Kick-off: 21-pocket automatic tool changer for our 40-taper vertical machining centre

Customers change tools by hand or buy a changer that outruns the machine's price. We need our own, bolted to the left side of the column. Plan on 500 a year.

**Tools.** 21 CAT40 holders, taper up, to 6.8 kg each and 70 kg together in any arrangement, with 70 mm cutters in neighbouring pockets. Pull studs (ASME B5.50 or ISO 7388) end up to 106 mm above the middle of the V-groove. No tool may drop when air or power fails.

**Machine interfaces.** Six M12 bolts: three columns 100 mm apart, two rows 319 mm apart. The spindle axis lies 699 mm ahead of the front column of bolts and 252 mm inboard of the mounting face. At change height the V-groove is 149 mm below the lower row. The head can rise clear of a parked holder. Supplies: air at 5.5 to 7 bar, 400 V three-phase, 24 V DC.

**Targets**
- The changer's own share of a change to the next pocket: 5 s. Farthest pocket: 12 s of indexing.
- Holder within 0.5 mm of its place at the spindle, however the tools are spread.
- While cutting, nothing within 270 mm of the spindle axis, and stored tools shielded from coolant and chips.
- Room: 1,450 mm fore and aft, 600 mm high, 750 mm outboard of the mounting face.
- Mass: 240 kg without tools. It is craned on in one piece, with nothing swinging loose.
- One million changes, with yearly greasing.
- IEC 60204-1. The machine's interlocked enclosure guards people, and its stop circuit vents the air.
- Works cost: 4,500 euro, bought parts included.

**Making.** We have machining, grinding, sheet-metal, welding, painting and assembly shops. Regular suppliers cover iron and aluminium castings, forgings, plastics, rubber, springs, metal spinning, gears, heat treatment and plating.

The designer's answer:

**Reaching the spindle without an exchange arm**

The head can lift off a parked holder, so the magazine itself can go to the spindle. A double exchange arm would be faster, but 5 s doesn't need it, and it adds grippers, a second drive and tilting pots to a 4,500 euro budget. I choose a horizontal drum that swings in, takes the old tool, indexes and swings out.

The last stretch of travel must run nearly along the pocket's mouth. A single arm pivoted beside the column, 432 mm behind the spindle and 287 mm outboard of it, would bring a pocket that faces straight inboard in 34° askew. A straight slide gets the direction right, but needs about 320 mm of stroke on guide bars in the chips. Two equal links keep the drum parallel to itself and need only turning joints, which seal well. With 340 mm links turning through 70°, the drum moves 2 × 340 × sin 35° = 390 mm. It arrives 2° off the pocket's axis, and stays within 5° over the last 40 mm.

At home the drum's axis is 638 mm from the spindle. With a hood of 328 mm radius, 310 mm stays free. On the outboard side, away from its door, the hood then reaches 671 mm from the mounting face.

The pivots stand upright, so weight never drives the swing when the air is vented. Carrier, drum, hood and tools weigh about 1.7 kN. If the rear link carried everything, 714 mm from its fixed pivot, and ten heavy tools on the drum's far side added 123 N m, its bearings 177 mm apart would see (1.7 × 714 + 123) / 177 = 7.6 kN. A 32004 taper roller bearing has a static rating of about 27 kN. Taller links would ease this, but 252 mm of link above the hood already uses much of the 600 mm.

Both links are one ductile iron casting, turned end for end: one pattern, 1,000 pieces a year. Each is a box open on one side, with a wide fork at one end and a narrow one at the other. The carrier is ductile iron too, since it holds the drum out and takes the blow of the stop. The column bracket is a grey iron casting with hollow beams. A weldment of this shape would need a jig and many fitted ribs each time. With the drum in, the column bolts see 1.7 kN at 799 mm from the middle of their pattern, about 1.5 kN of sliding force on the worst one, and the links and the bracket add about a quarter. An M12 bolt of class 8.8 clamps with about 40 kN, so at a friction of 0.1 it holds 4 kN, against 1.9.

**Pushing 185 kg and stopping it**

An ISO cylinder of 63 mm bore drives the front link. Its lever is shortest at the spindle, 73 mm. At 5.5 bar the pull is 1,540 N, so the pocket gets 1,540 × 73 / 340 = 330 N. I estimate 85 to 140 N to pull a holder out. A 50 mm bore would leave about 195 N, too little for a dry or dirty fork. The stroke is 157 mm of 160, so a dead stop ends the travel and not the piston.

At 100 mm/s of piston speed the pocket arrives at 0.47 m/s. With 185 kg moving, that is 20 J. At 7 bar the cylinder adds 158 N m × 0.12 rad = 19 J while the absorber works. I fit a 60 J hydraulic absorber and use 18 mm of its 19 mm stroke. The home end comes to about 35 J. One stop bar through the front link serves both ends: it meets a hardened pad on the carrier at the spindle and another on the bracket at home. The absorber's rod shouldn't take side load, so a separate plunger in a greased bush touches the pads. A shim under the bar's head is ground to centre the pocket on the spindle.

**Twenty-one forks round one axle**

Each pocket is a fork that snaps round the V-flange. At 10,500 a year a mould pays, and 21 machined gripper fingers per changer would weigh heavily on the cost. I use PA6-GF30. Plastic arms relax under constant load, so a bent 5 mm steel spring behind them supplies the grip. The holder's weight rests on the fork's ribs, and nothing needs air or power to hold a tool.

The forks' backs set the drum's size. They are 55 mm wide, and on a 275 mm pocket radius they leave little more than 1 mm between neighbours. The pocket pitch is then 82 mm, which clears 70 mm cutters by 12.

The forks stand on a 12 mm steel disc, laser cut and then faced so that the hub's and the forks' seats are one plane. Aluminium would sag three times as much. Ten 6.8 kg tools on one side tilt the drum with 123 N m. Over 60 mm between two 6208 bearings that is 2 kN each.

For indexing, a servo drive with 3 arc minutes of backlash would move the pocket 0.24 mm, and it needs an amplifier and homing. A Geneva drive gets by with a brake gearmotor, contactors and two sensors, and it locks the drum mechanically. One driver turn at 56 rpm is one pocket: 1.07 s. At mid-step the wheel turns at 0.175 of the driver's speed, so 17 N m at the motor becomes 97 N m at the drum. I estimate that 38 are needed. Wheel and locking segment are nitrided. The driver sits beside the drum's axle, under its own motor.

**Keeping chips out**

A spun steel bowl covers the drum, with one opening at the spindle and one for loading. A second bowl, cut down to a sector, turns round it as a door, with a gap of about 4 mm. A door cylinder would need its own valve and switches. The front link already turns 70° against the carrier, so a roller on it drives the door through a channel. Spinning needs only a former for each bowl; at 500 a year I can't justify press tools this size.

The pivots are greased, so I don't trust them as an earth path: the motor cable brings the protective conductor, and a lead bonds the carrier. Threads for three lifting eyes surround the centre of mass: one beside the drum's axle, and two in the bracket's upper beam, at its root and at its tip. Two eyes on the bracket's shelf, 56 mm apart, would span only about 30 mm sideways near the centre of mass, and the changer could hang tilted. These span about 115 mm there. A strap bolts the rear link to the bracket for craning.

**Order of assembly**

Bearing cups, covers and stop pads go into the castings first. The cylinder is pinned to the bracket, then the front link is hung and its rod pinned. Stop bar, rear link and carrier follow. Pivot play is measured on shim blanks, which are ground for 0.03 mm of preload. Hood and door are raised on their sleeve and clamped by the axle. Index housing, driver and motor come next. The drum is built aside, with forks and springs on its disc, and raised with the driver in dwell. Guard, valve, tubes and leads finish it.

**Against the brief**

- Interfaces: met. The bolts stand 100 and 319 mm apart, the spindle 699 mm ahead and 252 inboard, the groove 149 below the lower row, all as given. Cylinder, motor and valve suit the supplies.
- Tools: met on size, with 82 mm pitch. The structure is sized for 6.8 kg each and 70 kg in all. Studs clear the hood by about 5 mm, so the manual bars longer ones.
- No dropped tools: to be tested. The spring alone should hold 67 N, against an estimated 54 N when a heavy tool is braked with the cylinder's cushion open.
- Next pocket: 1.6 + 1.1 + 1.6 = 4.3 s; farthest, ten steps, 10.7 s. Both are to be timed, since cushioning adds to the swings and the motor's run-up to the indexing.
- Place within 0.5 mm: to be tested. I expect 0.16 mm of lock play each way, and about 0.4 mm of sag with heavy tools on one side. At right angles these make 0.43 mm, and 0.1 mm of error in the stop shim would bring it to 0.49. This is the thinnest margin. The forks' tolerances must be added to the sum before release; if it passes 0.5, the lock needs less play or the carrier more stiffness.
- Free space at the spindle: met, 310 mm against 270.
- Tools shielded: missed in part. The door covers both openings at home, so the tapers are shielded, but the hood is open below and the cutters hang out of it. Before release, hood and door need skirts down past the longest cutter. Beyond 600 − 533 = 67 mm more, these break the height limit: may they hang as low as the tools do? The brief gives no cutter length, so that must be agreed too. The model still has the short skirts.
- Room: met with the present skirts, about 1,310 mm of 1,450 long through the swing, 533 of 600 high and 672 of 750 outboard, at the guard's edge, without leads and tools.
- Mass: about 210 kg by the model's volumes. Heavy castings and the longer skirts come on top; to be weighed with them.
- Craning: to be tested. The strap locks the swing, and the centre of mass lies about 30 mm inside the nearest side of the three eyes' triangle. The longer skirts will reduce that, so it has to be worked out again with them. The eyes differ in height, so each chain is set to its own length. If it hung tilted it could crush someone as it lifts off, so a first lift just clear of the floor must show that it hangs level.
- One million changes: to be tested, forks and springs first, and with greasing only at yearly intervals, which isn't yet shown to be enough.
- IEC 60204-1: bonding is provided; to be tested on the machine.
- Cost: not costed, so the 4,500 euro are unproven until quotes and shop times are added up. The shared link casting, moulded forks, Geneva drive and link-driven door serve it.

Two more weak spots stay open. With the air off no latch holds the arm, so the head may move only while a position signal is on. Either the arm gets a latch at home, or the buyer must agree to the signal alone. And the driver must coast to rest within its 120° count signal, so a worn brake will show up there. Its run-on with a worn brake must be measured, and a wear limit set, before release.

design.py (build123d, millimetres) builds the pieces and their assembly, and ends with product, the parts list, where each made piece names the folder of its shop programs. Its other words: bodies: what moves as one, the first standing still; joins: how the copies of a body hold; joints: a tree, each at 0 in the pose drawn; stops: copies that meet at the end of a range; loops: pins that close a linkage; followers: pushed along until they touch; order: each copy with the way it comes from, and how far; show: about six seconds of the product at work; stands: false if it is held, hung or bolted down; mounted: what a wall, door or bench holds; along: threaded on before the wire is fixed; pushed: stays until it is moved on; part_of: the larger machine; yearly: how many are made in a year; spec: the ratings, loads, sizes and flows of such a product; drives: what moves each axis; tools: tool points with their payload; harnesses: wires and cables with their ends, holds and runs, cut to length; tolerances: datums, sizes and fits that matter, by piece. Part 1 of 4:

FILE: design.py
"""21-pocket swing-in tool changer for a vertical machining centre, drawn with the drum at the spindle.

A bracket on the side of the column carries two equal links. They hold the carrier parallel to itself while an
air cylinder swings it between home and the spindle. Under the carrier a Geneva drive indexes the tool drum.
Heights are counted from the lower rim of the shroud, for all pieces but links, pivots, stop, forks and standard parts.
"""

from functools import cache
from itertools import product as pairings
from math import acos, asin, atan2, cos, degrees, dist, hypot, pi, radians, sin, tan

from build123d import *


def polar(radius, angle, centre=(0, 0)):
    return (centre[0] + radius * cos(radians(angle)), centre[1] + radius * sin(radians(angle)))


def along(origin, angle, u, v):
    """The point u along a direction and v to its left."""
    return polar(v, angle + 90, polar(u, angle, origin))


def heading(a, b):
    return degrees(atan2(b[1] - a[1], b[0] - a[0]))


def circle_of(radius, count, start=0, centre=(0, 0)):
    return [polar(radius, start + k * 360 / count, centre) for k in range(count)]


# ---- Castings ----
DRAFT, STOCK = 1, 3  # degrees from the parting; what is machined off
CAST_EDGE, CAST_ROOT, BEAM_ROOT, CAST_BLEND = 3, 5, 8, 12  # radii of the castings' edges, and of the roots of ribs, beams and forks
CAST_CORNER, POCKET_CORNER = 6, 10  # radii in a casting's plan and in its cored pockets
LEAD_IN = 1  # chamfer at the mouth of a bore

# ---- Parallelogram ----
LINK_LENGTH = 340
LINK_ANGLE = 182  # the links' direction with the drum at the spindle
SWING = 70  # from the spindle to home
FRONT_PIVOT = (-510, 35)
REAR_PIVOT = (-280, 290)
FRONT_KNUCKLE = polar(LINK_LENGTH, LINK_ANGLE, FRONT_PIVOT)
REAR_KNUCKLE = polar(LINK_LENGTH, LINK_ANGLE, REAR_PIVOT)
SPAN = dist(FRONT_PIVOT, REAR_PIVOT)
SPAN_ANGLE = heading(FRONT_PIVOT, REAR_PIVOT)

# ---- Links: u runs from the wide fork to the narrow one, v toward the flat outer face ----
LINK_HEIGHT = 252
FRONT_LINK_Z = 214
REAR_LINK_Z = 194
LINK_BODY = (45, 275)  # u
LINK_FACE, LINK_BACK = 55, -5  # v
LUG_RUN_IN = 7  # a lug's flanks leave the body so far from its end
LINK_WEB, LINK_END_WALL = 14, 16
OUTER_LUG, INNER_LUG, LUG_GAP, LUG_R = 26, 30, 3, 32
INNER_LUG_Z = OUTER_LUG + LUG_GAP
LINK_CORE_HOLES = [(123, 41), (192, 41)]  # u, z
LINK_CORE_HOLE_D = 28
LINK_SPARE_TAPS = [(253, 233, 8), (65, 21, 8), (241, 88, 6)]  # u, z, thread; for the machine's guards
STOP_U, STOP_Z, STOP_REACH = 192, 212, 108  # the stop pads' seats lie STOP_REACH inside the pivot line
STOP_THREAD, STOP_PITCH, STOP_D, STOP_HEAD_D, STOP_HEAD = 33, 2, 30, 41, 8
STOP_BOSS_D, STOP_SEAT_D, STOP_SOCKET = 52, 43, 8
STOP_COLLAR, PLUNGER_D, PLUNGER_TRAVEL = 57, 14, 18  # the collar on the bar's end, and the plunger in it
DAMPER_D, DAMPER_PITCH, DAMPER_LENGTH, DAMPER_STROKE = 20, 1.5, 88, 19  # the shock absorber in the bar
STRIKE_D, STRIKE, STRIKE_SHANK = 25, 10, (12, 18)  # the stop pads: rest buttons DIN 6321
ROD_PIN_AT = (162, -42)  # u, v
ROD_PIN_D, EAR_R, EAR, EAR_GAP = 16, 18, 14, 22
EAR_ROOTS = (120, 225)  # u
EAR_FACED = -17  # v; the ears are milled from their tips to here
DOOR_ROLLER_AT = (190, 44)  # u, v
LINK_LOCK_AT = (205, 15)  # u, v of the thread under the rear link that takes the transit strap

# ---- Pivots: a flanged pin in the outer lug, a 32004 taper roller bearing in the inner one ----
CAP_D, CAP, CAP_PCD, CAP_SEAT_D = 54, 8, 40, 56
CAP_HOLES = circle_of(CAP_PCD / 2, 3, 180)  # on links and carrier, one screw stands toward the lug's tip
PIN_SHANK_D = 25
PIVOT_BEARING = (20, 42, 15)  # bore, outside, width
PIVOT_BEARING_Z = INNER_LUG_Z + 1  # under the outer lug's face
COVER_BORE, COVER, COVER_SPIGOT = 36, 5, 8
SHIM, SHIM_BLANK = 1.5, 2  # under each pin's flange and the stop bar's head; each is ground from its blank to between 1 and 2, as measured
SEAL_RING = 0.3
SUNK = SHIM - STOCK  # where flange and head bear, under the casting's face
SEAT_GRIP = 0.03  # an outer ring's seat is so much under size

# ---- Column bracket ----
PLATE_LENGTH, PLATE_HEIGHT, PLATE = 450, 355, 20
PLATE_Z = 155
PAD_LENGTH, PAD_HEIGHT, PAD_RELIEF = 378, 95, 2
BOLT_D, BOLT_X, BOLT_PITCH, BOLT_EDGE = 13.5, -43, 100, 18  # 6 x M12 into the column
BOLT_SEAT_D, BOLT_SEAT_Y = 26, 17  # spot faces
PLATE_TAPS = [-204, -348]  # x of two M12 jacking holes at half height
SHELF_LUG_R = 38
LIFTING_HOLES, LIFTING_TAP = [(-384, 55), (-449, 230)], 24  # M12 in the top of the upper beam, for two of the three lifting eyes
# For lifting, a strap under the lower shelf is turned about one of its screws, and the other locks it to the rear link
STRAP_PITCH, STRAP_WIDTH, STRAP, STRAP_TAP = 180, 25, 6, 19
STRAP_LOCKED, STRAP_STOWED = 130, -15  # its directions
STRAP_PIVOT = polar(-STRAP_PITCH, STRAP_LOCKED, along(REAR_KNUCKLE, LINK_ANGLE - 180, *LINK_LOCK_AT))
STRAP_SCREWS = [STRAP_PIVOT, polar(STRAP_PITCH, STRAP_STOWED, STRAP_PIVOT)]
SHELF = [(-108, 185), (-143, 240)]  # its rear edge
SHELF_BAY = [(-306, 182), (-366, 146)]  # its front edge, clear of the rear link
BEAM_X, BEAM_TOP, FRONT_LUG_Y = (-422, -354), 480, (3, 86)
HORN = [(-422, 101), (-456, 172), (-475, 195), (-473, 232), (-449, 262), (-437, 261), (-354, 140)]
HAUNCH_TOE, HAUNCH_SLOPE, HAUNCH_BLEND = -474, 25, 30  # x, degrees and radius, on the upper front lug
BEAM_FOOT, BEAM_WALL, BEAM_ROOF = 398, 16, 22
HORN_HOLLOW = [(-398, 38), (-370, 38), (-370, 135), (-436, 230), (-455, 200), (-442, 180), (-398, 97)]  # cored from below
LOWER_BEAM_Y, LOWER_BEAM_Z = 170, (184, 283)
POST_X, POST_Y = (-413, -399), 62  # the wall between the two beams
HOME_BLOCK = [(21, STOCK), (-18, STOCK), (-30, -16), (-8, -38), (14, -22)]  # u, v from the home stop
ANVIL_Z = (408, 444)  # both blocks that carry a stop pad
SWING_SENSOR_U, SWING_SENSOR_Z, SWING_SENSOR_LENGTH = 127, 433, 45  # it faces the rear link's rim, so far from its pivot
SWING_SENSOR_GAP = 1.1  # at the stop; it switches at 1.5, with the pocket 1 from the spindle's axis
SWING_SENSOR = along(REAR_PIVOT, LINK_ANGLE, SWING_SENSOR_U, SWING_SENSOR_GAP - LINK_BACK)
SENSOR_EAR, SENSOR_SEAT_Y, SENSOR_SEAT_D = ((-436, -394), (238, 252), (418, 448)), 250, 22  # cast on the horn's flank

# ---- Air cylinder, ISO 15552, bore 63, and its valve ----
CYLINDER_BORE, CYLINDER_STROKE, ROD_D = 63, 160, 20
CYLINDER_SQUARE, CYLINDER_BOLTS, CYLINDER_CAP, CYLINDER_SPIGOT = 75, 56.5, 34, 45
CYLINDER_LENGTH = 121 + CYLINDER_STROKE
ROD_SHOULDER = 158 + CYLINDER_STROKE  # ahead of the rear face, retracted
CLEVIS_REACH, CLEVIS_GAP, CLEVIS_WIDTH, ANCHOR_PIN_D = 32, 40, 70, 16
ROD_EYE_REACH, ROD_EYE_WIDTH = 64, 21
ANCHOR = (-106, 204)
CYLINDER_Z = FRONT_LINK_Z + LINK_HEIGHT / 2
AIR_BAR = 6
ROD_PIN = along(FRONT_PIVOT, LINK_ANGLE, *ROD_PIN_AT)
ROD_PIN_HOME = along(FRONT_PIVOT, LINK_ANGLE - SWING, *ROD_PIN_AT)
CYLINDER_ANGLE = heading(ANCHOR, ROD_PIN)
WORKING_STROKE = dist(ANCHOR, ROD_PIN) - dist(ANCHOR, ROD_PIN_HOME)
ROD_OUT = (CYLINDER_STROKE + WORKING_STROKE) / 2  # the stop collar ends both strokes just before the piston would
VALVE_AT, VALVE_SIZE = (-211, 188), (62, 36, 34)
VALVE_SCREWS = [(-21, 11), (21, 11)]
SOLENOID_LENGTH = 58
TUBE_D, TUBE_GRIP = 8, 15  # push-in 8

# ---- Carrier: s runs from the front knuckle to the rear one, t to its left ----
BASE_Z, BASE_TOP, BASE_R = 192, 225, 80  # BASE_TOP is the motor's pad
DECK_Z, DECK_EDGE = 223, 8
DECK, DECK_PLAN = 16, [(164, 226), (-6, 262), (-165, 152), (-165, 0), (-92, 0), (-15, 13)]  # x, y from the front knuckle
BOSS_R, BOSS_TOP = 40, 264
EARTH_BOSS, EARTH_BOSS_D, EARTH_TOP = (75, 218), 18, 229  # on the deck, faced bare for the earth lead
BAR_T, BAR_START, BAR_END, BAR_CHAMFER = (-18, 50), (60, 70), 298, 12
FRAME_FOOT, FRAME_START = 201, 46  # z, s
FRAME_WEB, FRAME_POCKET, ANVIL_LAND = (4, 20), (64, 272), (142, 398)  # t; s; s and z
ANVIL_U, ANVIL_TAIL = (32, -20), (290, -10)  # its face, from the stop bar's axis; s, t
DRUM_OFFSET = (-92, 0)  # from the front knuckle
DRUM = (FRONT_KNUCKLE[0] + DRUM_OFFSET[0], FRONT_KNUCKLE[1] + DRUM_OFFSET[1])
# M12 for the third lifting eye, DIN 580; with the strap locked the centre of mass lies between the three
LIFTING_EYE, LIFTING_SEAT_D, LIFTING_SEAT_Z = polar(70, 130, DRUM_OFFSET), 32, DECK_Z - 2

# ---- Drum ----
POCKETS, POCKET_R, SPINDLE_ANGLE = 21, 275, 270
POCKET_PITCH = 360 / POCKETS
DISC_Z, DISC, DISC_R, DISC_SLOT = 2, 12, 313, 70
FORK_Z, FORK_HEIGHT, FORK_WALL = DISC_Z + DISC, 20, 4.5
FLANGE_D, GROOVE_ROOT_D, GROOVE_LAND, GROOVE_ANGLE = 63.55, 56.25, 3.75, 60  # CAT40 holder: V-flange and its groove
KEY_WIDTH, KEY_REACH = 15.9, 25.4  # CAT40 drive slot
# A seated holder spreads each arm by FORK_GRIP, against 66 N of the steel spring and 3 N of the plastic, and pulls out with 85 to 140 N.
# The spring alone holds it with 67 N; the heaviest tool asks 40 N as the arm is braked, and 54 N with the cushion wide open
FORK_GRIP, NOSE_ANGLE, NOSE_R = 0.7, 16, 8  # the noses bear so many degrees past the holder's middle
FORK_SCREWS, FORK_PEGS, PEG_D = [(-77, 0), (-47, 0)], [(-40, -11), (-40, 11)], 6  # from the tool's axis
MOULD_DRAFT = 0.75
TOOL_KG, ALL_TOOLS_KG = 6.8, 70  # with pull studs to 26 proud, ASME B5.50 or ISO 7388, which clear the shroud by 6; the long MAS stud is not allowed
AXLE_D = 40
DRUM_BEARING = (40, 80, 18)  # 6208-2RS
DRUM_BEARING_Z = (24, 84)
HUB_D, HUB_FLANGE_D, HUB_FLANGE, HUB_PCD = 100, 160, 15, 132
HUB_CAP_D, HUB_CAP = 85, 10  # shuts the hub's mouth against coolant and chips

# ---- Geneva drive; its slots and arcs are greased by brush through the loading opening ----
GENEVA_CENTRES, GENEVA_ANGLE = 195, 60
GENEVA_CRANK = GENEVA_CENTRES * sin(radians(POCKET_PITCH / 2))
GENEVA_ROLLER_D, GENEVA_ROLLER_WIDTH, GENEVA_STUD = 16, 11, (6, 8, 16)  # KR16
GENEVA_LOCK_R = 17.5
GENEVA_SLOT_PLAY, GENEVA_LOCK_PLAY = 0.2, 0.1  # the roller carries the wheel, the locking segment centres it
GENEVA_R = hypot(GENEVA_CENTRES * cos(radians(POCKET_PITCH / 2)), GENEVA_ROLLER_D / 2)
GENEVA_Z, GENEVA_WHEEL = 86, 12
CRANK_Z, CRANK, CRANK_R, LOBE_R = 100, 10, 38, 58
INDEX_BEARING = (35, 62, 14)  # 6007-2RS; the shaft keeps 4 of wall over the motor's keyway
INDEX_BEARING_Z = (120, 195)
INDEX_HOUSING_D, INDEX_FLANGE, INDEX_SHAFT_TOP = 76, 12, 222
MOTOR_SQUARE, MOTOR_CORNER, MOTOR_PCD, MOTOR_PILOT, MOTOR_SHAFT = 104, 8, 120, 70, (18, 42)
MOTOR_RPM, MOTOR_TORQUE = 56, 17  # N m
MOTOR_Z, MOTOR_TOP = BASE_TOP + INDEX_FLANGE, 423
MOTOR_OFFSET = polar(GENEVA_CENTRES, GENEVA_ANGLE, DRUM_OFFSET)
MOTOR = polar(GENEVA_CENTRES, GENEVA_ANGLE, DRUM)
SENSOR_Z, SENSOR_LENGTH = CRANK_Z + CRANK + 2, 50
COUNT_SENSOR = polar(51, GENEVA_ANGLE, polar(GENEVA_CENTRES, GENEVA_ANGLE))  # from the drum's axis
FLAG_R, FLAG_ANGLE = 126, 100
HOME_SENSOR = polar(FLAG_R, FLAG_ANGLE)

# ---- Shroud and its door: two spun bowls, one in the other ----
SHEET = 3  # of shroud, door and guard
SKIRT_FLARE = 8
DOOR_TOP, DOOR_RIM_Z, DOOR_RIM_R, DOOR_CORNER = 150, 2, 328, 12
SHOULDER, SHOULDER_DROP = 42, 8  # the top falls away toward the skirt
SHROUD_GAP = 7
SHROUD_TOP = DOOR_TOP - SHROUD_GAP
DOOR_SPAN = (196, 344)
LOADING_ANGLE, LOADING_SPAN = 172, 46
DOOR_FLANGE_R, DOOR_FLANGE_TOP, DOOR_PCD = 110, 166, 188
DOOR_RING_R, DOOR_RING_BLEND = 75, 3
SHROUD_PCD = 108
SLEEVE_D, SLEEVE_FLANGE_D, SLEEVE_FLANGE, SLEEVE_SPIGOT_D, BUSH_D = 80, 130, 10, 70, 88
SLEEVE_DOWEL, DOWEL_SEAT_D = (-30, 0), 7.98
DOOR_ROLLER_D, DOOR_ROLLER_WIDTH, DOOR_STUD = 30, 14, (12, 12, 25)  # KR30; its stud's diameter, plain length and whole length
DOOR_ROLLER = along(FRONT_PIVOT, LINK_ANGLE, *DOOR_ROLLER_AT)
CAM_ANGLE, CAM_SHEET, CAM_TOP, CAM_CHEEKS = -16, 4, 210, (170, 262)
CAM_OFFSET = dist(DRUM, DOOR_ROLLER) * sin(radians(heading(DRUM, DOOR_ROLLER) - CAM_ANGLE))
ARM, ARM_START, ARM_WIDTH = 6, 79, 40  # the flat arm from the hub to the cam
ARM_SCREWS, CAM_SCREWS = [(89, CAM_OFFSET + v) for v in (-11, 11)], [(u, CAM_OFFSET) for u in (190, 242)]

# ---- Guard ----
GUARD_X, GUARD_Y, GUARD_Z = -1072, (-61, 288), (155, 472)
GUARD_SIDE, GUARD_ROOF, GUARD_WING, GUARD_WING_ANGLE, GUARD_NOTCH = 97, 50, 64, 62, 16
GUARD_WING_TOP = 425
GUARD_SCREW_Y, GUARD_SCREW_Z = (-16, 146), 308
STAY_FOOT_X = -990
STAY_WIDTH, STAY, STAY_BEND, STAY_LEG = 30, 6, 14, 36  # the bends' inside radius, and their distance from the screws

# ---- Cable clips: bore, and the place of the screw, with z out of the face and the cable along x ----
CLIP_SHEET, CLIP_WIDTH, CLIP_FOOT = 1.5, 12, 7
TO_X, TO_MINUS_X, TO_Y, TO_MINUS_Y = Rot(0, 90, 0), Rot(0, -90, 0), Rot(-90, 0, 0), Rot(90, 0, 0)  # where a part's z points
BRACKET_CLIPS = {
    "coils": (9, Location((-130, 64, REAR_LINK_Z + LINK_HEIGHT), (0, 0, 145))),
    "horn": (6, Location((-425, 195, BEAM_TOP), (0, 0, -135))),
    "plate": (12, Pos(-428, PAD_RELIEF, 205) * TO_MINUS_Y * Rot(0, 0, -80)),
}
LINK_CLIPS = {
    "top": (12, Location((66, 8, LINK_HEIGHT), (0, 0, 90))),
    "face": (8, Pos(75, LINK_FACE, 97) * TO_Y * Rot(0, 0, 155)),
}
CYLINDER_CLIPS = {"cap": (6, Pos(CYLINDER_CAP / 2, -CYLINDER_SQUARE / 2, -10.5) * TO_MINUS_Y)}
CARRIER_CLIPS = {
    "under": (8, Rot(0, 0, SPAN_ANGLE) * Pos(232, 20, FRAME_FOOT) * Rot(180, 0, 90)),
    "web": (8, Rot(0, 0, SPAN_ANGLE) * Pos(115, FRAME_WEB[0], 340) * TO_MINUS_Y * Rot(0, 0, -70)),
    "bar": (8, Rot(0, 0, SPAN_ANGLE) * Pos(225, BAR_T[0], 456) * TO_MINUS_Y),
}


# ---------------------------------------------------------------- Features
CUT = Mode.SUBTRACT


def outline(points, corner=0):
    with BuildSketch(mode=Mode.PRIVATE) as sketch:
        with BuildLine():
            if corner:
                FilletPolyline(*points, radius=corner, close=True)
            else:
                Polyline(*points, close=True)
        make_face()
    return sketch.sketch


def tangent(point, centre, radius, side):
    """Where a line from the point touches the circle: side 1 passes it on the left."""
    turn = degrees(asin(radius / dist(point, centre)))
    return polar(radius, heading(point, centre) + side * (turn + 90), centre)


def lug(centre, radius, points):
    """An outline that runs from the last point round the circle to the first; the points run anticlockwise."""
    start, end = tangent(points[-1], centre, radius, -1), tangent(points[0], centre, radius, 1)
    sweep = (heading(centre, end) - heading(centre, start)) % 360
    with BuildSketch(mode=Mode.PRIVATE) as sketch:
        with BuildLine():
            Polyline(end, *points, start)
            ThreePointArc(start, polar(radius, heading(centre, start) + sweep / 2, centre), end)
        make_face()
    return sketch.sketch


def strip(points, thickness, radius):
    """The section of a bent sheet along its middle line, with that inside radius."""
    turns = [(heading(b, c) - heading(a, b) + 180) % 360 - 180 for a, b, c in zip(points, points[1:], points[2:])]
    with BuildSketch(mode=Mode.PRIVATE) as sketch:
        with BuildLine():
            ends = []
            for side in (1, -1):
                v = side * thickness / 2
                here = along(points[0], heading(*points[:2]), 0, v)
                ends.append(here)
                for a, b, turn in zip(points, points[1:], turns):
                    back, way = (radius + thickness / 2) * tan(radians(abs(turn) / 2)), heading(a, b)
                    start, end = along(b, way, -back, v), along(b, way + turn, back, v)
                    Line(here, start)
                    TangentArc(start, end, tangent=polar(1, way))
                    here = end
                ends.append(along(points[-1], heading(*points[-2:]), 0, v))
                Line(here, ends[-1])
            Line(ends[0], ends[2])
            Line(ends[1], ends[3])
        make_face()
    return sketch.sketch


def slab(sketch, low, high, mode=Mode.ADD, plane=Plane.XY):
    extrude(plane.offset(low) * sketch, amount=high - low, dir=plane.z_dir, mode=mode)


def creases(part):
    """Each sharp edge, with the normals of its two faces."""
    normals = {}
    for face in part.faces():
        for edge in face.edges():
            normals.setdefault(edge, []).append(face.normal_at(edge @ 0.5))
    return {edge: pair for edge, pair in normals.items() if len(pair) == 2 and pair[0].get_angle(pair[1]) > 5}


def roots(part):
    """The sharp inside corners."""
    return [edge for edge, (a, b) in creases(part).items() if part.is_inside(edge @ 0.5 + (a - b).normalized() * 0.2)]


def drawn(sketch, wide, *ends, mode=Mode.ADD, plane=Plane.XY, edge=0, floor=0, angle=DRAFT):
    """A cast shape, widest at one level and drafted toward each end. edge rounds all its edges, floor only those at its ends."""
    with BuildPart(mode=Mode.PRIVATE) as body:
        for face, end in pairings((Sketch() + sketch).faces(), ends):
            with BuildPart() as half:
                extrude(face, amount=abs(end - wide), dir=(0, 0, end - wide))
                draft([wall for wall in half.faces() if abs(wall.normal_at().Z) < 0.01], Plane.XY if end > wide else Plane.YX, angle)
                if floor:
                    fillet(half.edges().group_by(Axis.Z)[-1 if end > wide else 0], floor)
        if edge:
            fillet(list(creases(body.part)), edge)
    add(body.part.moved(plane.offset(wide).location), mode=mode)


def rectangle(x, y, corner=0):
    return outline([(x[0], y[0]), (x[1], y[0]), (x[1], y[1]), (x[0], y[1])], corner)


def square(size, corner=0):
    return rectangle((-size / 2, size / 2), (-size / 2, size / 2), corner)


def disc(centre, d):
    with BuildSketch(mode=Mode.PRIVATE) as sketch:
        with Locations(centre):
            Circle(d / 2)
    return sketch.sketch


def rounded(shape, radius):
    """The outline with its corners rounded."""
    with BuildSketch(mode=Mode.PRIVATE) as sketch:
        add(shape)
        ways = {}
        for edge in sketch.edges():
            for t in (0, 1):
                ways.setdefault(min(sketch.vertices(), key=lambda corner: dist(corner, edge @ t)), []).append(edge % t)
        fillet([corner for corner, (a, b) in ways.items() if a.cross(b).length > 0.01], radius)
    return sketch.sketch


def block(x, y, z, mode=Mode.ADD, corner=0):
    slab(rectangle(x, y, corner), *z, mode)


def rounds(places, d, low, high, mode=Mode.ADD, plane=Plane.XY):
    with Locations(*[plane.offset(low).location * Pos(*place) for place in places]):
        Cylinder(d / 2, high - low, align=(Align.CENTER, Align.CENTER, Align.MIN), mode=mode)


def holes(places, d, low, high, plane=Plane.XY):
    rounds(places, d, low, high, CUT, plane)


def bores(places, d, mouth, floor, plane=Plane.XY, lead=LEAD_IN):
    """Holes with a lead-in at their mouths."""
    holes(places, d, *sorted((mouth, floor)), plane)
    with Locations(*[plane.offset(mouth).location * Pos(*place) * Rot(180 * (floor < mouth), 0, 0) for place in places]):
        Cone(d / 2 + lead, d / 2, lead, align=(Align.CENTER, Align.CENTER, Align.MIN), mode=CUT)


def hexagon(across, low, high, mode=Mode.ADD, plane=Plane.XY, at=(0, 0)):
    slab(outline(circle_of(across / 2 / cos(radians(30)), 6, centre=at)), low, high, mode, plane)


def turned(profile, mode=Mode.ADD):
    """A body of revolution about z, from (radius, z) points."""
    revolve(Plane.XZ * outline(profile), Axis.Z, mode=mode)


def centre_hole(mouth, face, way):
    turned([(0, face), (mouth / 2, face), (0, face + way * mouth / 2 / tan(radians(30)))], CUT)


AXIS = [(0, 0)]
FRONT = Plane.XZ  # sketch x, z; its offsets run along -y
SIDE = Plane.YZ  # sketch y, z; its offsets run along +x


def outer_lugs(z):
    return [(z, z + OUTER_LUG), (z + LINK_HEIGHT - OUTER_LUG, z + LINK_HEIGHT)]


def inner_lugs(z):
    return [(z + INNER_LUG_Z, z + INNER_LUG_Z + INNER_LUG), (z + LINK_HEIGHT - INNER_LUG_Z - INNER_LUG, z + LINK_HEIGHT - INNER_LUG_Z)]


PIN_TAP, CLIP_TAP = 16, 14  # depths of the M5 holes
CUP_SEAT_D, CUP_FLOOR = PIVOT_BEARING[1] - SEAT_GRIP, PIVOT_BEARING_Z + PIVOT_BEARING[2]


def pin_seats(centre, z, turn=0):
    """Spot faces, H7 bores and cap screw threads in a pair of outer lugs."""
    for face, way in ((z, 1), (z + LINK_HEIGHT, -1)):
        seat = face + way * STOCK
        holes([centre], CAP_SEAT_D, *sorted((face - way * STOCK, seat)))
        bores([centre], PIN_SHANK_D, seat, face + way * (OUTER_LUG + 1))
        holes([along(centre, turn, *hole) for hole in CAP_HOLES], 5, *sorted((seat, seat + way * PIN_TAP)))


def bearing_seats(centre, z):
    """Shouldered seats for a pair of taper roller bearings, in the inner lugs."""
    for face, way in ((z, 1), (z + LINK_HEIGHT, -1)):
        mouth = face + way * INNER_LUG_Z
        holes([centre], COVER_BORE, *sorted((mouth, mouth + way * (INNER_LUG + 1))))
        bores([centre], CUP_SEAT_D, mouth, face + way * CUP_FLOOR)


STRIKE_HOLE = (STRIKE_SHANK[0] - 0.02, STRIKE_SHANK[1] + 2)  # reamed for a press fit


def strike_seat(place):
    holes(AXIS, STRIKE_HOLE[0], -STRIKE_HOLE[1], 0, Plane(place))


def clip_holes(clips, depth=CLIP_TAP):
    for _, place in clips.values():
        holes(AXIS, 5, -depth, 0, Plane(place))


# ---------------------------------------------------------------- Bracket, links and pivots
SHELF_TOP = REAR_LINK_Z + LINK_HEIGHT
VALVE_HOLES = [(VALVE_AT[0] + x, VALVE_AT[1] + y) for x, y in VALVE_SCREWS]
BLEED_AT = (55, CYLINDER_Z)  # y, z on the rear face of the cylinder's anchor rib
RIB_X, RIB_NECK, RIB_ROOT_X = -76, (-111, 168), -170
ANCHOR_EYE, ANCHOR_EYE_R, EYE_CUTTER = CLEVIS_GAP - 0.4, 16, 10  # ISO eye 63
EYE_FACED = (ANCHOR[1] - 28, ANCHOR[1] + 20)  # y
BLEED_SEAT_D, BLEED_TAP, VALVE_TAP = 24, 18, 18
BRACKET_PARTING = 300
JACK_HOLES = [(x, PLATE_Z + PLATE_HEIGHT / 2) for x in PLATE_TAPS]
HOME_ANGLE = LINK_ANGLE - SWING
HOME_STOP = along(FRONT_PIVOT, HOME_ANGLE, STOP_U, -STOP_REACH)
HOME_SEAT = Location((*HOME_STOP, FRONT_LINK_Z + STOP_Z), (0, 0, HOME_ANGLE)) * TO_Y
HOME_FACING = [along(HOME_STOP, HOME_ANGLE, u, v) for u, v in ((-21, 0), (30, 0), (30, 30), (-21, 30))]
FACING_Z = (ANVIL_Z[0] - 2 * CAST_ROOT, ANVIL_Z[1] + 2 * CAST_ROOT)
EYE_SIDES = [sorted((CYLINDER_Z + way * ANCHOR_EYE / 2, CYLINDER_Z + way * (ANCHOR_EYE / 2 + 2 * EYE_CUTTER))) for way in (1, -1)]
COLUMN_BOLTS = [(BOLT_X - k * BOLT_PITCH, PLATE_Z + z) for k in range(3) for z in (BOLT_EDGE, PLATE_HEIGHT - BOLT_EDGE)]


def front_lugs():
    """The upper one bears the weight of arm and drum, and rises in a haunch toward its beam."""
    lower, (foot, face) = inner_lugs(FRONT_LINK_Z)
    tip, root = FRONT_PIVOT[0] - 2 * LUG_R, BEAM_X[0] + BEAM_ROOT
    plan, crest = lug(FRONT_PIVOT, LUG_R, [(root, y) for y in FRONT_LUG_Y]), face + (root - HAUNCH_TOE) * tan(radians(HAUNCH_SLOPE))
    with BuildPart() as lugs:
        drawn(plan, *lower)
        drawn(plan, foot, crest)
        with BuildSketch(mode=Mode.PRIVATE) as above:
            add(outline([(tip, face), (HAUNCH_TOE, face), (root, crest), (tip, crest)]))
            fillet(above.vertices().sort_by_distance((HAUNCH_TOE, face, 0))[0], HAUNCH_BLEND)
        slab(above.sketch, -2 * FRONT_LUG_Y[1], PLATE, CUT, FRONT)
        fillet(list(creases(lugs.part)), CAST_EDGE)
    return lugs.part


@cache
def bracket_casting():
    """Parted just under the cylinder's rib; one core forms all that lies between the shelves."""
    lugs = front_lugs()
    (shelf_foot, lower_shelf), (upper_shelf, _) = outer_lugs(REAR_LINK_Z)
    root = PLATE / 2  # beams, ribs and shelves begin inside the plate
    lean = (PLATE_Z + PLATE_HEIGHT - BRACKET_PARTING) * tan(radians(DRAFT))
    with BuildPart() as casting:
        section = rectangle((-PLATE_LENGTH - lean / 2, lean / 2), (-STOCK - lean, PLATE + lean), CAST_EDGE + lean)
        drawn(section, BRACKET_PARTING, PLATE_Z, PLATE_Z + PLATE_HEIGHT, floor=2)
        # The rib that anchors the cylinder; at 7 bar it stays under 25 N/mm2
        rib = lug(ANCHOR, ANCHOR_EYE_R, [RIB_NECK, (RIB_ROOT_X, root), (RIB_X + STOCK, root), (RIB_X + STOCK, RIB_NECK[1])])
        drawn(rounded(rib, CAST_BLEND), CYLINDER_Z - ANCHOR_EYE / 2 - STOCK, CYLINDER_Z + ANCHOR_EYE / 2 + STOCK, edge=CAST_EDGE)
        fillet(roots(casting.part), CAST_BLEND)
        # Two beams carry the front pivot; the upper one runs on as the horn
        drawn(outline([(BEAM_X[1], root), *HORN[::-1], (BEAM_X[0], root)], CAST_CORNER), BEAM_FOOT, BEAM_TOP, edge=CAST_EDGE)
        drawn(rectangle(BEAM_X, (root, LOWER_BEAM_Y), CAST_CORNER), *LOWER_BEAM_Z[::-1], edge=CAST_EDGE)
        fillet(roots(casting.part), BEAM_ROOT)
        # Two shelves end in the rear pivot's lugs
        shelf = rounded(lug(REAR_PIVOT, SHELF_LUG_R, [*SHELF_BAY, (SHELF_BAY[1][0], root), (SHELF[0][0], root), *SHELF]), CAST_CORNER)
        drawn(shelf, lower_shelf, shelf_foot, edge=CAST_EDGE)
        drawn(shelf, upper_shelf, SHELF_TOP, edge=CAST_EDGE)
        fillet(roots(casting.part), BEAM_ROOT)
        add(lugs)
        # Wall between the beams, and the home stop's block and the sensor's ear on the horn
        block(POST_X, (root, POST_Y), (LOWER_BEAM_Z[1] - root, BEAM_FOOT + root), corner=CAST_CORNER)
        drawn(outline([along(HOME_STOP, HOME_ANGLE, *corner) for corner in HOME_BLOCK], CAST_ROOT), *ANVIL_Z, edge=CAST_EDGE)
        fillet(roots(casting.part), CAST_ROOT)
        drawn(rectangle(*SENSOR_EAR[:2], CAST_ROOT), *SENSOR_EAR[2], edge=CAST_EDGE)
        fillet(roots(casting.part), CAST_EDGE)
        # Both beams are hollow from below
        hollow = {"mode": CUT, "floor": CAST_ROOT, "angle": 2 * DRAFT}
        drawn(outline(HORN_HOLLOW, POCKET_CORNER), BEAM_FOOT - BEAM_ROOT, BEAM_TOP - BEAM_ROOF, **hollow)
        plan = rectangle((BEAM_X[0] + BEAM_WALL, BEAM_X[1] - BEAM_WALL), (PLATE + BEAM_WALL, LOWER_BEAM_Y - BEAM_WALL), POCKET_CORNER)
        drawn(plan, LOWER_BEAM_Z[0], LOWER_BEAM_Z[1] - BEAM_ROOF, **hollow)
    return casting.part


def make_column_bracket():
    left, right, foot, top = -PLATE_LENGTH - 2 * STOCK, 2 * STOCK, PLATE_Z - 1, PLATE_Z + PLATE_HEIGHT + 1
    with BuildPart() as bracket:
        add(bracket_casting())
        # The column's side of the plate, relieved between its two pads
        block((left, right), (-PLATE, 0), (foot, top), CUT)
        block((left, -PAD_LENGTH), (0, PAD_RELIEF), (foot, top), CUT)
        block((left, right), (0, PAD_RELIEF), (PLATE_Z + PAD_HEIGHT, PLATE_Z + PLATE_HEIGHT - PAD_HEIGHT), CUT)
        bores(COLUMN_BOLTS, BOLT_D, 0, -PLATE, FRONT)
        holes(COLUMN_BOLTS, BOLT_SEAT_D, -2 * PLATE, -BOLT_SEAT_Y, FRONT)
        holes(JACK_HOLES, 12, -PLATE - 2 * STOCK, 0, FRONT)
        bearing_seats(FRONT_PIVOT, FRONT_LINK_Z)
        pin_seats(REAR_PIVOT, REAR_LINK_Z)
        # Seats of the home stop's pad and of the swing sensor, and the cylinder's eye with its set screw
        slab(outline(HOME_FACING), *FACING_Z, CUT)
        strike_seat(HOME_SEAT)
        holes([(SWING_SENSOR[0], SWING_SENSOR_Z)], SENSOR_SEAT_D, -SWING_SENSOR[1], -SENSOR_SEAT_Y, FRONT)
        holes([(SWING_SENSOR[0], SWING_SENSOR_Z)], 8, -SENSOR_SEAT_Y, 1 - SENSOR_EAR[1][0], FRONT)
        for z in EYE_SIDES:
            slab(rectangle(EYE_FACED, z, EYE_CUTTER / 2), ANCHOR[0] - ANCHOR_EYE_R - 1, RIB_X + 2 * STOCK, CUT, SIDE)
        holes([ANCHOR], ANCHOR_PIN_D, CYLINDER_Z - ANCHOR_EYE, CYLINDER_Z + ANCHOR_EYE)
        holes([(ANCHOR[1], CYLINDER_Z)], 6, ANCHOR[0], RIB_X + STOCK, SIDE)
        holes([BLEED_AT], BLEED_SEAT_D, RIB_X, RIB_X + STOCK, SIDE)
        holes([BLEED_AT], 8, RIB_X - BLEED_TAP, RIB_X, SIDE)
        holes(LIFTING_HOLES, 12, BEAM_TOP - LIFTING_TAP, BEAM_TOP)
        holes(VALVE_HOLES, 4, SHELF_TOP - VALVE_TAP, SHELF_TOP)
        holes(STRAP_SCREWS, 8, REAR_LINK_Z, REAR_LINK_Z + STRAP_TAP)
        clip_holes(BRACKET_CLIPS)
    return bracket.part


def make_transit_strap():
    """Along x from the screw that it turns about, under z = 0.."""
    with BuildPart() as strap:
        with BuildSketch():
            SlotCenterPoint((STRAP_PITCH / 2, 0), (0, 0), STRAP_WIDTH)
        extrude(amount=-STRAP)
        holes([(0, 0), (STRAP_PITCH, 0)], 9, -STRAP, 0)
    return strap.part


LINK_INSIDE = LINK_FACE - LINK_WEB
LINK_POCKET = ((LINK_BODY[0] + LINK_END_WALL, LINK_BODY[1] - LINK_END_WALL), (OUTER_LUG, LINK_HEIGHT - OUTER_LUG))  # u, z
EARS = [(LINK_HEIGHT / 2 + side * EAR_GAP / 2, LINK_HEIGHT / 2 + side * (EAR_GAP / 2 + EAR)) for side in (-1, 1)]  # inner and outer face
ROLLER_TAP = 32  # it runs out in the drain hole above it


@cache
def link_casting():
    """Parted in the plane of its pivots; a core forms the pocket with the ears and the stop bar's boss."""
    first, last = LINK_BODY
    (foot, lower), (upper, head) = inner_lugs(0)
    start, end, tip = -2 * LUG_R, LINK_LENGTH + 2 * LUG_R, ROD_PIN_AT[1] - EAR_R
    through = {"plane": FRONT, "mode": Mode.INTERSECT}
    with BuildPart() as ears:
        slab(lug(ROD_PIN_AT, EAR_R, [(u, LINK_INSIDE + 1) for u in EAR_ROOTS[::-1]]), 0, LINK_HEIGHT)
        drawn([rectangle((first, last), (min(ear) - STOCK, max(ear) + STOCK)) for ear in EARS], -LINK_INSIDE - 1, 1 - tip, **through)
    with BuildPart() as casting:
        corners = [(first + LUG_RUN_IN, LINK_BACK), (last - LUG_RUN_IN, LINK_BACK), (last - LUG_RUN_IN, LINK_FACE), (first + LUG_RUN_IN, LINK_FACE)]
        plan = [outline(corners), lug((0, 0), LUG_R, [corners[0], corners[3]]), lug((LINK_LENGTH, 0), LUG_R, [corners[2], corners[1]])]
        slab(rounded(plan, CAST_CORNER), -2 * STOCK, LINK_HEIGHT + 2 * STOCK)
        # A wide fork at one end and a narrow one at the other
        with BuildSketch(mode=Mode.PRIVATE) as side:
            add(outline([(start, -STOCK), (last, -STOCK), (last, foot), (end, foot), (end, lower), (last, lower), (last, upper), (end, upper), (end, head), (last, head),
                         (last, LINK_HEIGHT), (start, LINK_HEIGHT), (start, LINK_HEIGHT - OUTER_LUG), (first, LINK_HEIGHT - OUTER_LUG), (first, OUTER_LUG), (start, OUTER_LUG)]))
            fillet(side.vertices().filter_by_position(Axis.X, first, last).filter_by_position(Axis.Y, 0, head), CAST_BLEND)
            fillet(side.vertices().filter_by_position(Axis.X, last, last), CAST_ROOT)
        drawn(side.sketch, 0, -LINK_FACE - 1, LUG_R + 1, **through)
        fillet(list(creases(casting.part)), CAST_EDGE)
        with BuildSketch(mode=Mode.PRIVATE) as pocket:
            add(rectangle(*LINK_POCKET))
            add([disc((STOP_U, STOP_Z), STOP_BOSS_D), rectangle((STOP_U - STOP_BOSS_D / 2, STOP_U + STOP_BOSS_D / 2), (STOP_Z, LINK_HEIGHT))], mode=CUT)
        drawn(rounded(pocket.sketch, POCKET_CORNER), 1 - LINK_BACK, -LINK_INSIDE, plane=FRONT, mode=CUT, floor=CAST_ROOT)
        add(ears.part)
        fillet(roots(casting.part), CAST_EDGE)
    return casting.part


def make_swing_link():
    """One casting serves as front and as rear link."""
    (lower_gap, lower_face), (upper_gap, upper_face) = EARS
    with BuildPart() as link:
        add(link_casting())
        block((-LINK_LENGTH, 2 * LINK_LENGTH), (-2 * LINK_FACE, 2 * LINK_FACE), (-2 * STOCK, 0), CUT)
        pin_seats((0, 0), 0)
        bearing_seats((LINK_LENGTH, 0), 0)
        # Ears for the piston rod, with the pin's set screw
        for z in ((lower_face - EAR, lower_face), (lower_gap, upper_gap), (upper_face, upper_face + EAR)):
            block(LINK_BODY, (2 * ROD_PIN_AT[1], EAR_FACED), z, CUT)
        bores([ROD_PIN_AT], ROD_PIN_D, upper_face, lower_face)
        holes([(ROD_PIN_AT[0], lower_face + EAR / 2)], 6, -ROD_PIN_AT[1], EAR_R - ROD_PIN_AT[1], FRONT)
        holes([(STOP_U, STOP_Z)], STOP_SEAT_D, -LINK_FACE, STOCK - LINK_FACE, FRONT)
        holes([(STOP_U, STOP_Z)], STOP_THREAD, -LINK_FACE, -LINK_BACK, FRONT)
        holes([DOOR_ROLLER_AT], DOOR_STUD[0], 0, ROLLER_TAP)
        holes([LINK_LOCK_AT], 8, 0, STRAP_TAP)
        holes(LINK_CORE_HOLES, LINK_CORE_HOLE_D, -LINK_FACE, CAST_ROOT - LINK_INSIDE, FRONT)
        for u, z, thread in LINK_SPARE_TAPS:
            holes([(u, z)], thread, -LINK_FACE, LINK_WEB - LINK_FACE, FRONT)
        clip_holes(LINK_CLIPS)
    return link.part


PIN_SHANK, PIN_JOURNAL = PIN_SHANK_D - 0.02, PIVOT_BEARING[0] - 0.01  # as ground; the cone slides on, so that the shim can set it
PIN_SHOULDER, PIN_END = SEAL_RING - PIVOT_BEARING_Z - SUNK, -CUP_FLOOR - 1 - SUNK
UNDERCUT = (2, 0.3)  # wide and deep, where a ground seat meets its shoulder


def undercut(d, shoulder, way):
    """The corners of an undercut, from the shoulder on to a seat of that diameter."""
    wide, deep = UNDERCUT
    return [(d / 2 - deep, shoulder), (d / 2 - deep, shoulder + way * wide), (d / 2, shoulder + way * wide)]


def make_pivot_pin():
    """Its flange lies on z = 0."""
    with BuildPart() as pin:
        turned([(0, CAP), (CAP_D / 2 - 1, CAP), (CAP_D / 2, CAP - 1), (CAP_D / 2, 0), *undercut(PIN_SHANK, 0, -1), (PIN_SHANK / 2, PIN_SHOULDER + 0.5), (PIN_SHANK / 2 - 0.5, PIN_SHOULDER),
                *undercut(PIN_JOURNAL, PIN_SHOULDER, -1), (PIN_JOURNAL / 2, PIN_END + 1), (PIN_JOURNAL / 2 - 1, PIN_END), (0, PIN_END)])
        holes(CAP_HOLES, 5.5, 0, CAP)
    return pin.part


def make_pivot_shim():
    """A fitting washer: the pivot's end play is measured on two blanks, and they are ground for 0.03 of preload.."""
    with BuildPart() as shim:
        rounds(AXIS, CAP_D, -SHIM, 0)
        holes(AXIS, PIN_SHANK_D + 0.5, -SHIM, 0)
        holes(CAP_HOLES, 5.5, -SHIM, 0)
    return shim.part


COVER_HOLLOW_D, NIPPLE_THREAD = 30, 6


def make_bearing_cover():
    """Pressed into the open side of an inner lug, it keeps the grease in and carries the nipple."""
    spigot, hollow = COVER_BORE / 2 + 0.03, COVER_HOLLOW_D / 2
    with BuildPart() as cover:
        turned([(0, -COVER), (CAP_D / 2 - 1, -COVER), (CAP_D / 2, 1 - COVER), (CAP_D / 2, 0), *undercut(2 * spigot, 0, 1), (spigot, COVER_SPIGOT - 1), (spigot - 0.5, COVER_SPIGOT),
                (hollow, COVER_SPIGOT), (hollow, 0), (0, 0)])
        holes(AXIS, NIPPLE_THREAD, -COVER, 0)
    return cover.part


STOP_HEAD_V = LINK_FACE + SUNK
STOP_END, STOP_THREAD_END = STRIKE + STOP_COLLAR - STOP_HEAD_V - STOP_REACH, LINK_BACK - STOP_HEAD_V
STOP_RELIEF, STOP_SOCKET_DEPTH, BROACH_ROOM = 4, 8, 3
DAMPER_OUT, DAMPER_ROOM = 12, 6  # the absorber stands so far out of the bar, into the collar; both threads' holes are so much deeper than it needs
BAR_TAP, COLLAR_TAP = DAMPER_LENGTH - DAMPER_OUT + DAMPER_ROOM, DAMPER_OUT + DAMPER_ROOM
PLUNGER_STEM, PLUNGER_HEAD_D, PLUNGER_HEAD, PLUNGER_CROWN = PLUNGER_D - 0.04, 17.5, 3, 40
GUIDE_D, GUIDE, WIPER_D, WIPER = 16, 15, 20, 3  # the plunger's bush and wiper, packed with grease
LAND_D, LAND, CHAMBER_D = 14.5, 2, DAMPER_D - DAMPER_PITCH  # the land seats the bush and stops the plunger's head
WIPER_Z = STOP_COLLAR - 1 - WIPER
GUIDE_Z = WIPER_Z - GUIDE
LAND_Z = GUIDE_Z - LAND
PLUNGER_LENGTH = STOP_COLLAR - LAND_Z + PLUNGER_TRAVEL + PLUNGER_HEAD
BREATHER_D, BREATHER, BREATHER_Z, SPANNER_HOLE_D, SPANNER_HOLE = 5, 4, 26, 4, 3  # the hole for a pin spanner lies opposite the breather


def make_stop_bar():
    """Its head bears on z = 0; the shock absorber is screwed into its end."""
    head, crest, body = STOP_HEAD_D / 2, STOP_THREAD / 2, STOP_D / 2
    with BuildPart() as bar:
        turned([(0, STOP_HEAD), (head - 2, STOP_HEAD), (head, STOP_HEAD - 2), (head, 0), (body, 0), (body, -STOP_RELIEF), (crest, -STOP_RELIEF),
                (crest, STOP_THREAD_END + crest - body), (body, STOP_THREAD_END), (body, STOP_END + 1), (body - 1, STOP_END), (0, STOP_END)])
        hexagon(STOP_SOCKET, STOP_HEAD - STOP_SOCKET_DEPTH, STOP_HEAD, CUT)
        holes(AXIS, STOP_SOCKET, -BROACH_ROOM, STOP_HEAD)
        holes(AXIS, DAMPER_D, STOP_END, STOP_END + BAR_TAP)
    return bar.part


def make_stop_collar(stock=0):
    """Screwed on the absorber against the bar's end, at z = 0. Its hardened face is the dead stop, and its bush takes the plunger's side load."""
    body, thread, chamber, land, face = STOP_D / 2, DAMPER_D / 2, CHAMBER_D / 2, LAND_D / 2, STOP_COLLAR + stock
    guide, wiper, run_out = GUIDE_D / 2 - stock, (WIPER_D - 2 * SEAT_GRIP) / 2 - stock, COLLAR_TAP - 2 * DAMPER_PITCH
    with BuildPart() as collar:
        turned([(thread, 0), (body - 0.5, 0), (body, 0.5), (body, STOP_COLLAR - 1), (body - 1 - stock, face), (wiper + 0.5 + 2 * stock, face), (wiper, STOP_COLLAR - 0.5 - stock),
                (wiper, WIPER_Z), (guide + 0.5 + stock, WIPER_Z), (guide, WIPER_Z - 0.5 - stock), (guide, GUIDE_Z), (land, GUIDE_Z), (land, LAND_Z), (chamber, LAND_Z),
                (chamber, run_out), (thread, run_out)])
        holes([(0, BREATHER_Z)], BREATHER_D, 0, body, SIDE)
        holes([(0, BREATHER_Z)], SPANNER_HOLE_D, -body, SPANNER_HOLE - body, SIDE)
    return collar.part


PLUNGER_COVE = (PLUNGER_STEM / 2 - UNDERCUT[1] + UNDERCUT[0] / 2, PLUNGER_HEAD + UNDERCUT[0] / 2)  # radius and z of the round undercut's centre


def make_stop_plunger(stock=0):
    """It floats in the collar's bush: the absorber's rod only bears on its head, at z = 0. Its crowned tip slides on the pad as the link turns.."""
    r, head, (cove_r, cove_z) = PLUNGER_STEM / 2 + stock, PLUNGER_HEAD_D / 2, PLUNGER_COVE
    rim = (r, PLUNGER_LENGTH - PLUNGER_CROWN * (1 - cos(asin(r / PLUNGER_CROWN))))
    with BuildPart() as plunger:
        with BuildSketch(Plane.XZ):
            with BuildLine():
                Polyline((0, PLUNGER_LENGTH), (0, 0), (head - 0.5, 0), (head, 0.5), (head, PLUNGER_HEAD), (cove_r, PLUNGER_HEAD), PLUNGER_COVE, (r, cove_z), rim)
                RadiusArc(rim, (0, PLUNGER_LENGTH), -PLUNGER_CROWN)
            make_face()
            add(disc(PLUNGER_COVE, UNDERCUT[0]), mode=CUT)
        revolve(axis=Axis.Z)
    return plunger.part


def make_stop_shim():
    """A fitting washer, ground to centre the pocket on the spindle: 0.1 off it holds the pocket back by 0.23.."""
    with BuildPart() as shim:
        rounds(AXIS, STOP_HEAD_D, -SHIM, 0)
        holes(AXIS, STOP_THREAD + 0.4, -SHIM, 0)
    return shim.part


PIN_HEAD, PIN_PLAY, SET_GROOVE = (5, 4), 0.03, (7, 0.5)  # so much wider than the pin, and high; the set screw's groove, wide and deep
PIN_RELIEF_R = 1  # a round undercut at the head, against cracks in hardening
PIN_CENTRE = 3  # mouth of the 60 degree centre hole in the slender pin

ROD_PIN_LENGTH, ANCHOR_PIN_LENGTH = EAR_GAP + 2 * EAR + 2, CLEVIS_WIDTH + 5
ROD_PIN_GROOVE, ANCHOR_PIN_GROOVE = -EAR - EAR_GAP - EAR / 2, -CLEVIS_WIDTH / 2 - 0.5
ANCHOR_CLIP, ANCHOR_CLIP_Z = (12, 1.3, 23), -CLEVIS_WIDTH - 1  # DIN 6799: groove, thickness and outside


def set_groove(middle):
    return (middle - SET_GROOVE[0] / 2, middle + SET_GROOVE[0] / 2)


def make_clevis_pin(d, length, groove, clip=None):
    """The head bears on z = 0; a set screw stands in the groove."""
    r, head, high = (d - PIN_PLAY) / 2, (d + PIN_HEAD[0]) / 2, PIN_HEAD[1]
    low, top = set_groove(groove)
    floor = d / 2 - SET_GROOVE[1]
    ring = [(r, clip), (ANCHOR_CLIP[0] / 2, clip), (ANCHOR_CLIP[0] / 2, clip - ANCHOR_CLIP[1] - 0.05), (r, clip - ANCHOR_CLIP[1] - 0.05)] if clip else []
    relief = (r - UNDERCUT[1] + PIN_RELIEF_R, -PIN_RELIEF_R)
    with BuildPart() as pin:
        with BuildSketch(Plane.XZ):
            add(outline([(0, high), (head - 0.5, high), (head, high - 0.5), (head, 0), (relief[0], 0), relief, (r, relief[1]), (r, top), (floor, top), (floor, low), (r, low),
                         *ring, (r, 1 - length), (r - 1, -length), (0, -length)]))
            add(disc(relief, 2 * PIN_RELIEF_R), mode=CUT)
        revolve(axis=Axis.Z)
        if clip:
            centre_hole(PIN_CENTRE, -length, 1)
    return pin.part


def make_rod_pin():
    return make_clevis_pin(ROD_PIN_D, ROD_PIN_LENGTH, ROD_PIN_GROOVE)


def make_anchor_pin():
    return make_clevis_pin(ANCHOR_PIN_D, ANCHOR_PIN_LENGTH, ANCHOR_PIN_GROOVE, ANCHOR_CLIP_Z)


# ---------------------------------------------------------------- Carrier and guard
MOTOR_BOLTS = circle_of(MOTOR_PCD / 2, 4, 45)
MOTOR_TAPS = [along(MOTOR_OFFSET, SPAN_ANGLE, *bolt) for bolt in MOTOR_BOLTS]
STAY_FEET = [(STAY_FOOT_X - FRONT_KNUCKLE[0], y - FRONT_KNUCKLE[1]) for y in GUARD_SCREW_Y]
CARRIER_PARTING = DECK_Z - DECK_EDGE
CARRIER_DOWEL, DOWEL_HOLE = along(DRUM_OFFSET, 0, *SLEEVE_DOWEL), 10.5
ANVIL_AT = along((0, 0), LINK_ANGLE, STOP_U - LINK_LENGTH, -STOP_REACH)
ANVIL_SEAT = Location((*ANVIL_AT, FRONT_LINK_Z + STOP_Z), (0, 0, LINK_ANGLE)) * TO_Y
ANVIL_FACING = [along(ANVIL_AT, LINK_ANGLE, u, v) for u, v in ((-30, 0), (17, 0), (17, 30), (-30, 30))]
AXLE_CORE_D = AXLE_D - 2 * STOCK


def on_bar(s, t):
    return along((0, 0), SPAN_ANGLE, s, t)


FLANGE_ROOM, FLANGE_ROOM_R = [on_bar(s, t) for s, t in ((-35, -75), (35, -75), (35, 35), (-35, 35))], 30  # milled under the lower lug, for its pin


def carrier_frame():
    """A wide fork at the front knuckle and a narrow one at the rear, with a web and the stop's anvil between them."""
    (inner, outer), (web_in, web_out) = BAR_T, FRAME_WEB
    (_, lug_top), (bar_foot, bar_top) = outer_lugs(FRONT_LINK_Z)
    (foot, lower), (upper, head) = inner_lugs(REAR_LINK_Z)
    start, end, neck, drafted = -2 * LUG_R, SPAN + 2 * LUG_R, BAR_END - LUG_RUN_IN, (DECK_Z + lug_top) / 2
    side = Plane(Rot(0, 0, SPAN_ANGLE) * FRONT.location)  # sketch s, z; offsets run along -t
    with BuildPart() as frame:
        rear = [on_bar(neck, outer - BAR_CHAMFER), on_bar(neck, inner)]
        bar = lug((0, 0), LUG_R, [on_bar(BAR_START[0], inner), *rear[::-1], on_bar(neck - BAR_CHAMFER, outer), on_bar(BAR_START[1], outer)])
        plan = rounded([bar, lug(on_bar(SPAN, 0), LUG_R, rear)], CAST_CORNER)
        drawn(plan, drafted, FRAME_FOOT)
        slab(plan, drafted, bar_top)
        with BuildSketch(mode=Mode.PRIVATE) as forks:
            add(outline([(start, FRAME_FOOT), (BAR_END - 1, FRAME_FOOT), (BAR_END, foot), (end, foot), (end, lower), (BAR_END, lower), (BAR_END, upper), (end, upper), (end, head),
                         (BAR_END, head), (BAR_END, bar_top), (start, bar_top), (start, bar_foot), (FRAME_START, bar_foot), (FRAME_START, lug_top), (start, lug_top)]))
            fillet(forks.vertices().filter_by_position(Axis.X, BAR_END, BAR_END).filter_by_position(Axis.Y, foot, head), CAST_BLEND)
            fillet(forks.vertices().filter_by_position(Axis.X, FRAME_START, FRAME_START), CAST_ROOT)
        slab(forks.sketch, -2 * outer, 2 * outer, Mode.INTERSECT, side)
        fillet(list(creases(frame.part)), CAST_EDGE)
        anvil = [*[along(ANVIL_AT, LINK_ANGLE, u, STOCK) for u in ANVIL_U], on_bar(*ANVIL_TAIL)]
        drawn(outline(anvil, CAST_EDGE + 1), *ANVIL_Z, edge=CAST_EDGE)
        fillet(roots(frame.part), CAST_ROOT)
        # Cored from both sides down to the web; the inner side is open toward the front link
        post, (land_s, land_z), cored = FRAME_POCKET[1], ANVIL_LAND, {"plane": side, "mode": CUT, "floor": CAST_ROOT}
        drawn(outline([(start, lug_top), (post, lug_top), (post, land_z), ANVIL_LAND, (land_s, bar_foot), (start, bar_foot)], POCKET_CORNER), 2 * LUG_R, -web_in, **cored)
        drawn(rectangle(FRAME_POCKET, (DECK_Z + CAST_ROOT, bar_foot), POCKET_CORNER), -outer - 1, -web_out, **cored)
    return frame.part
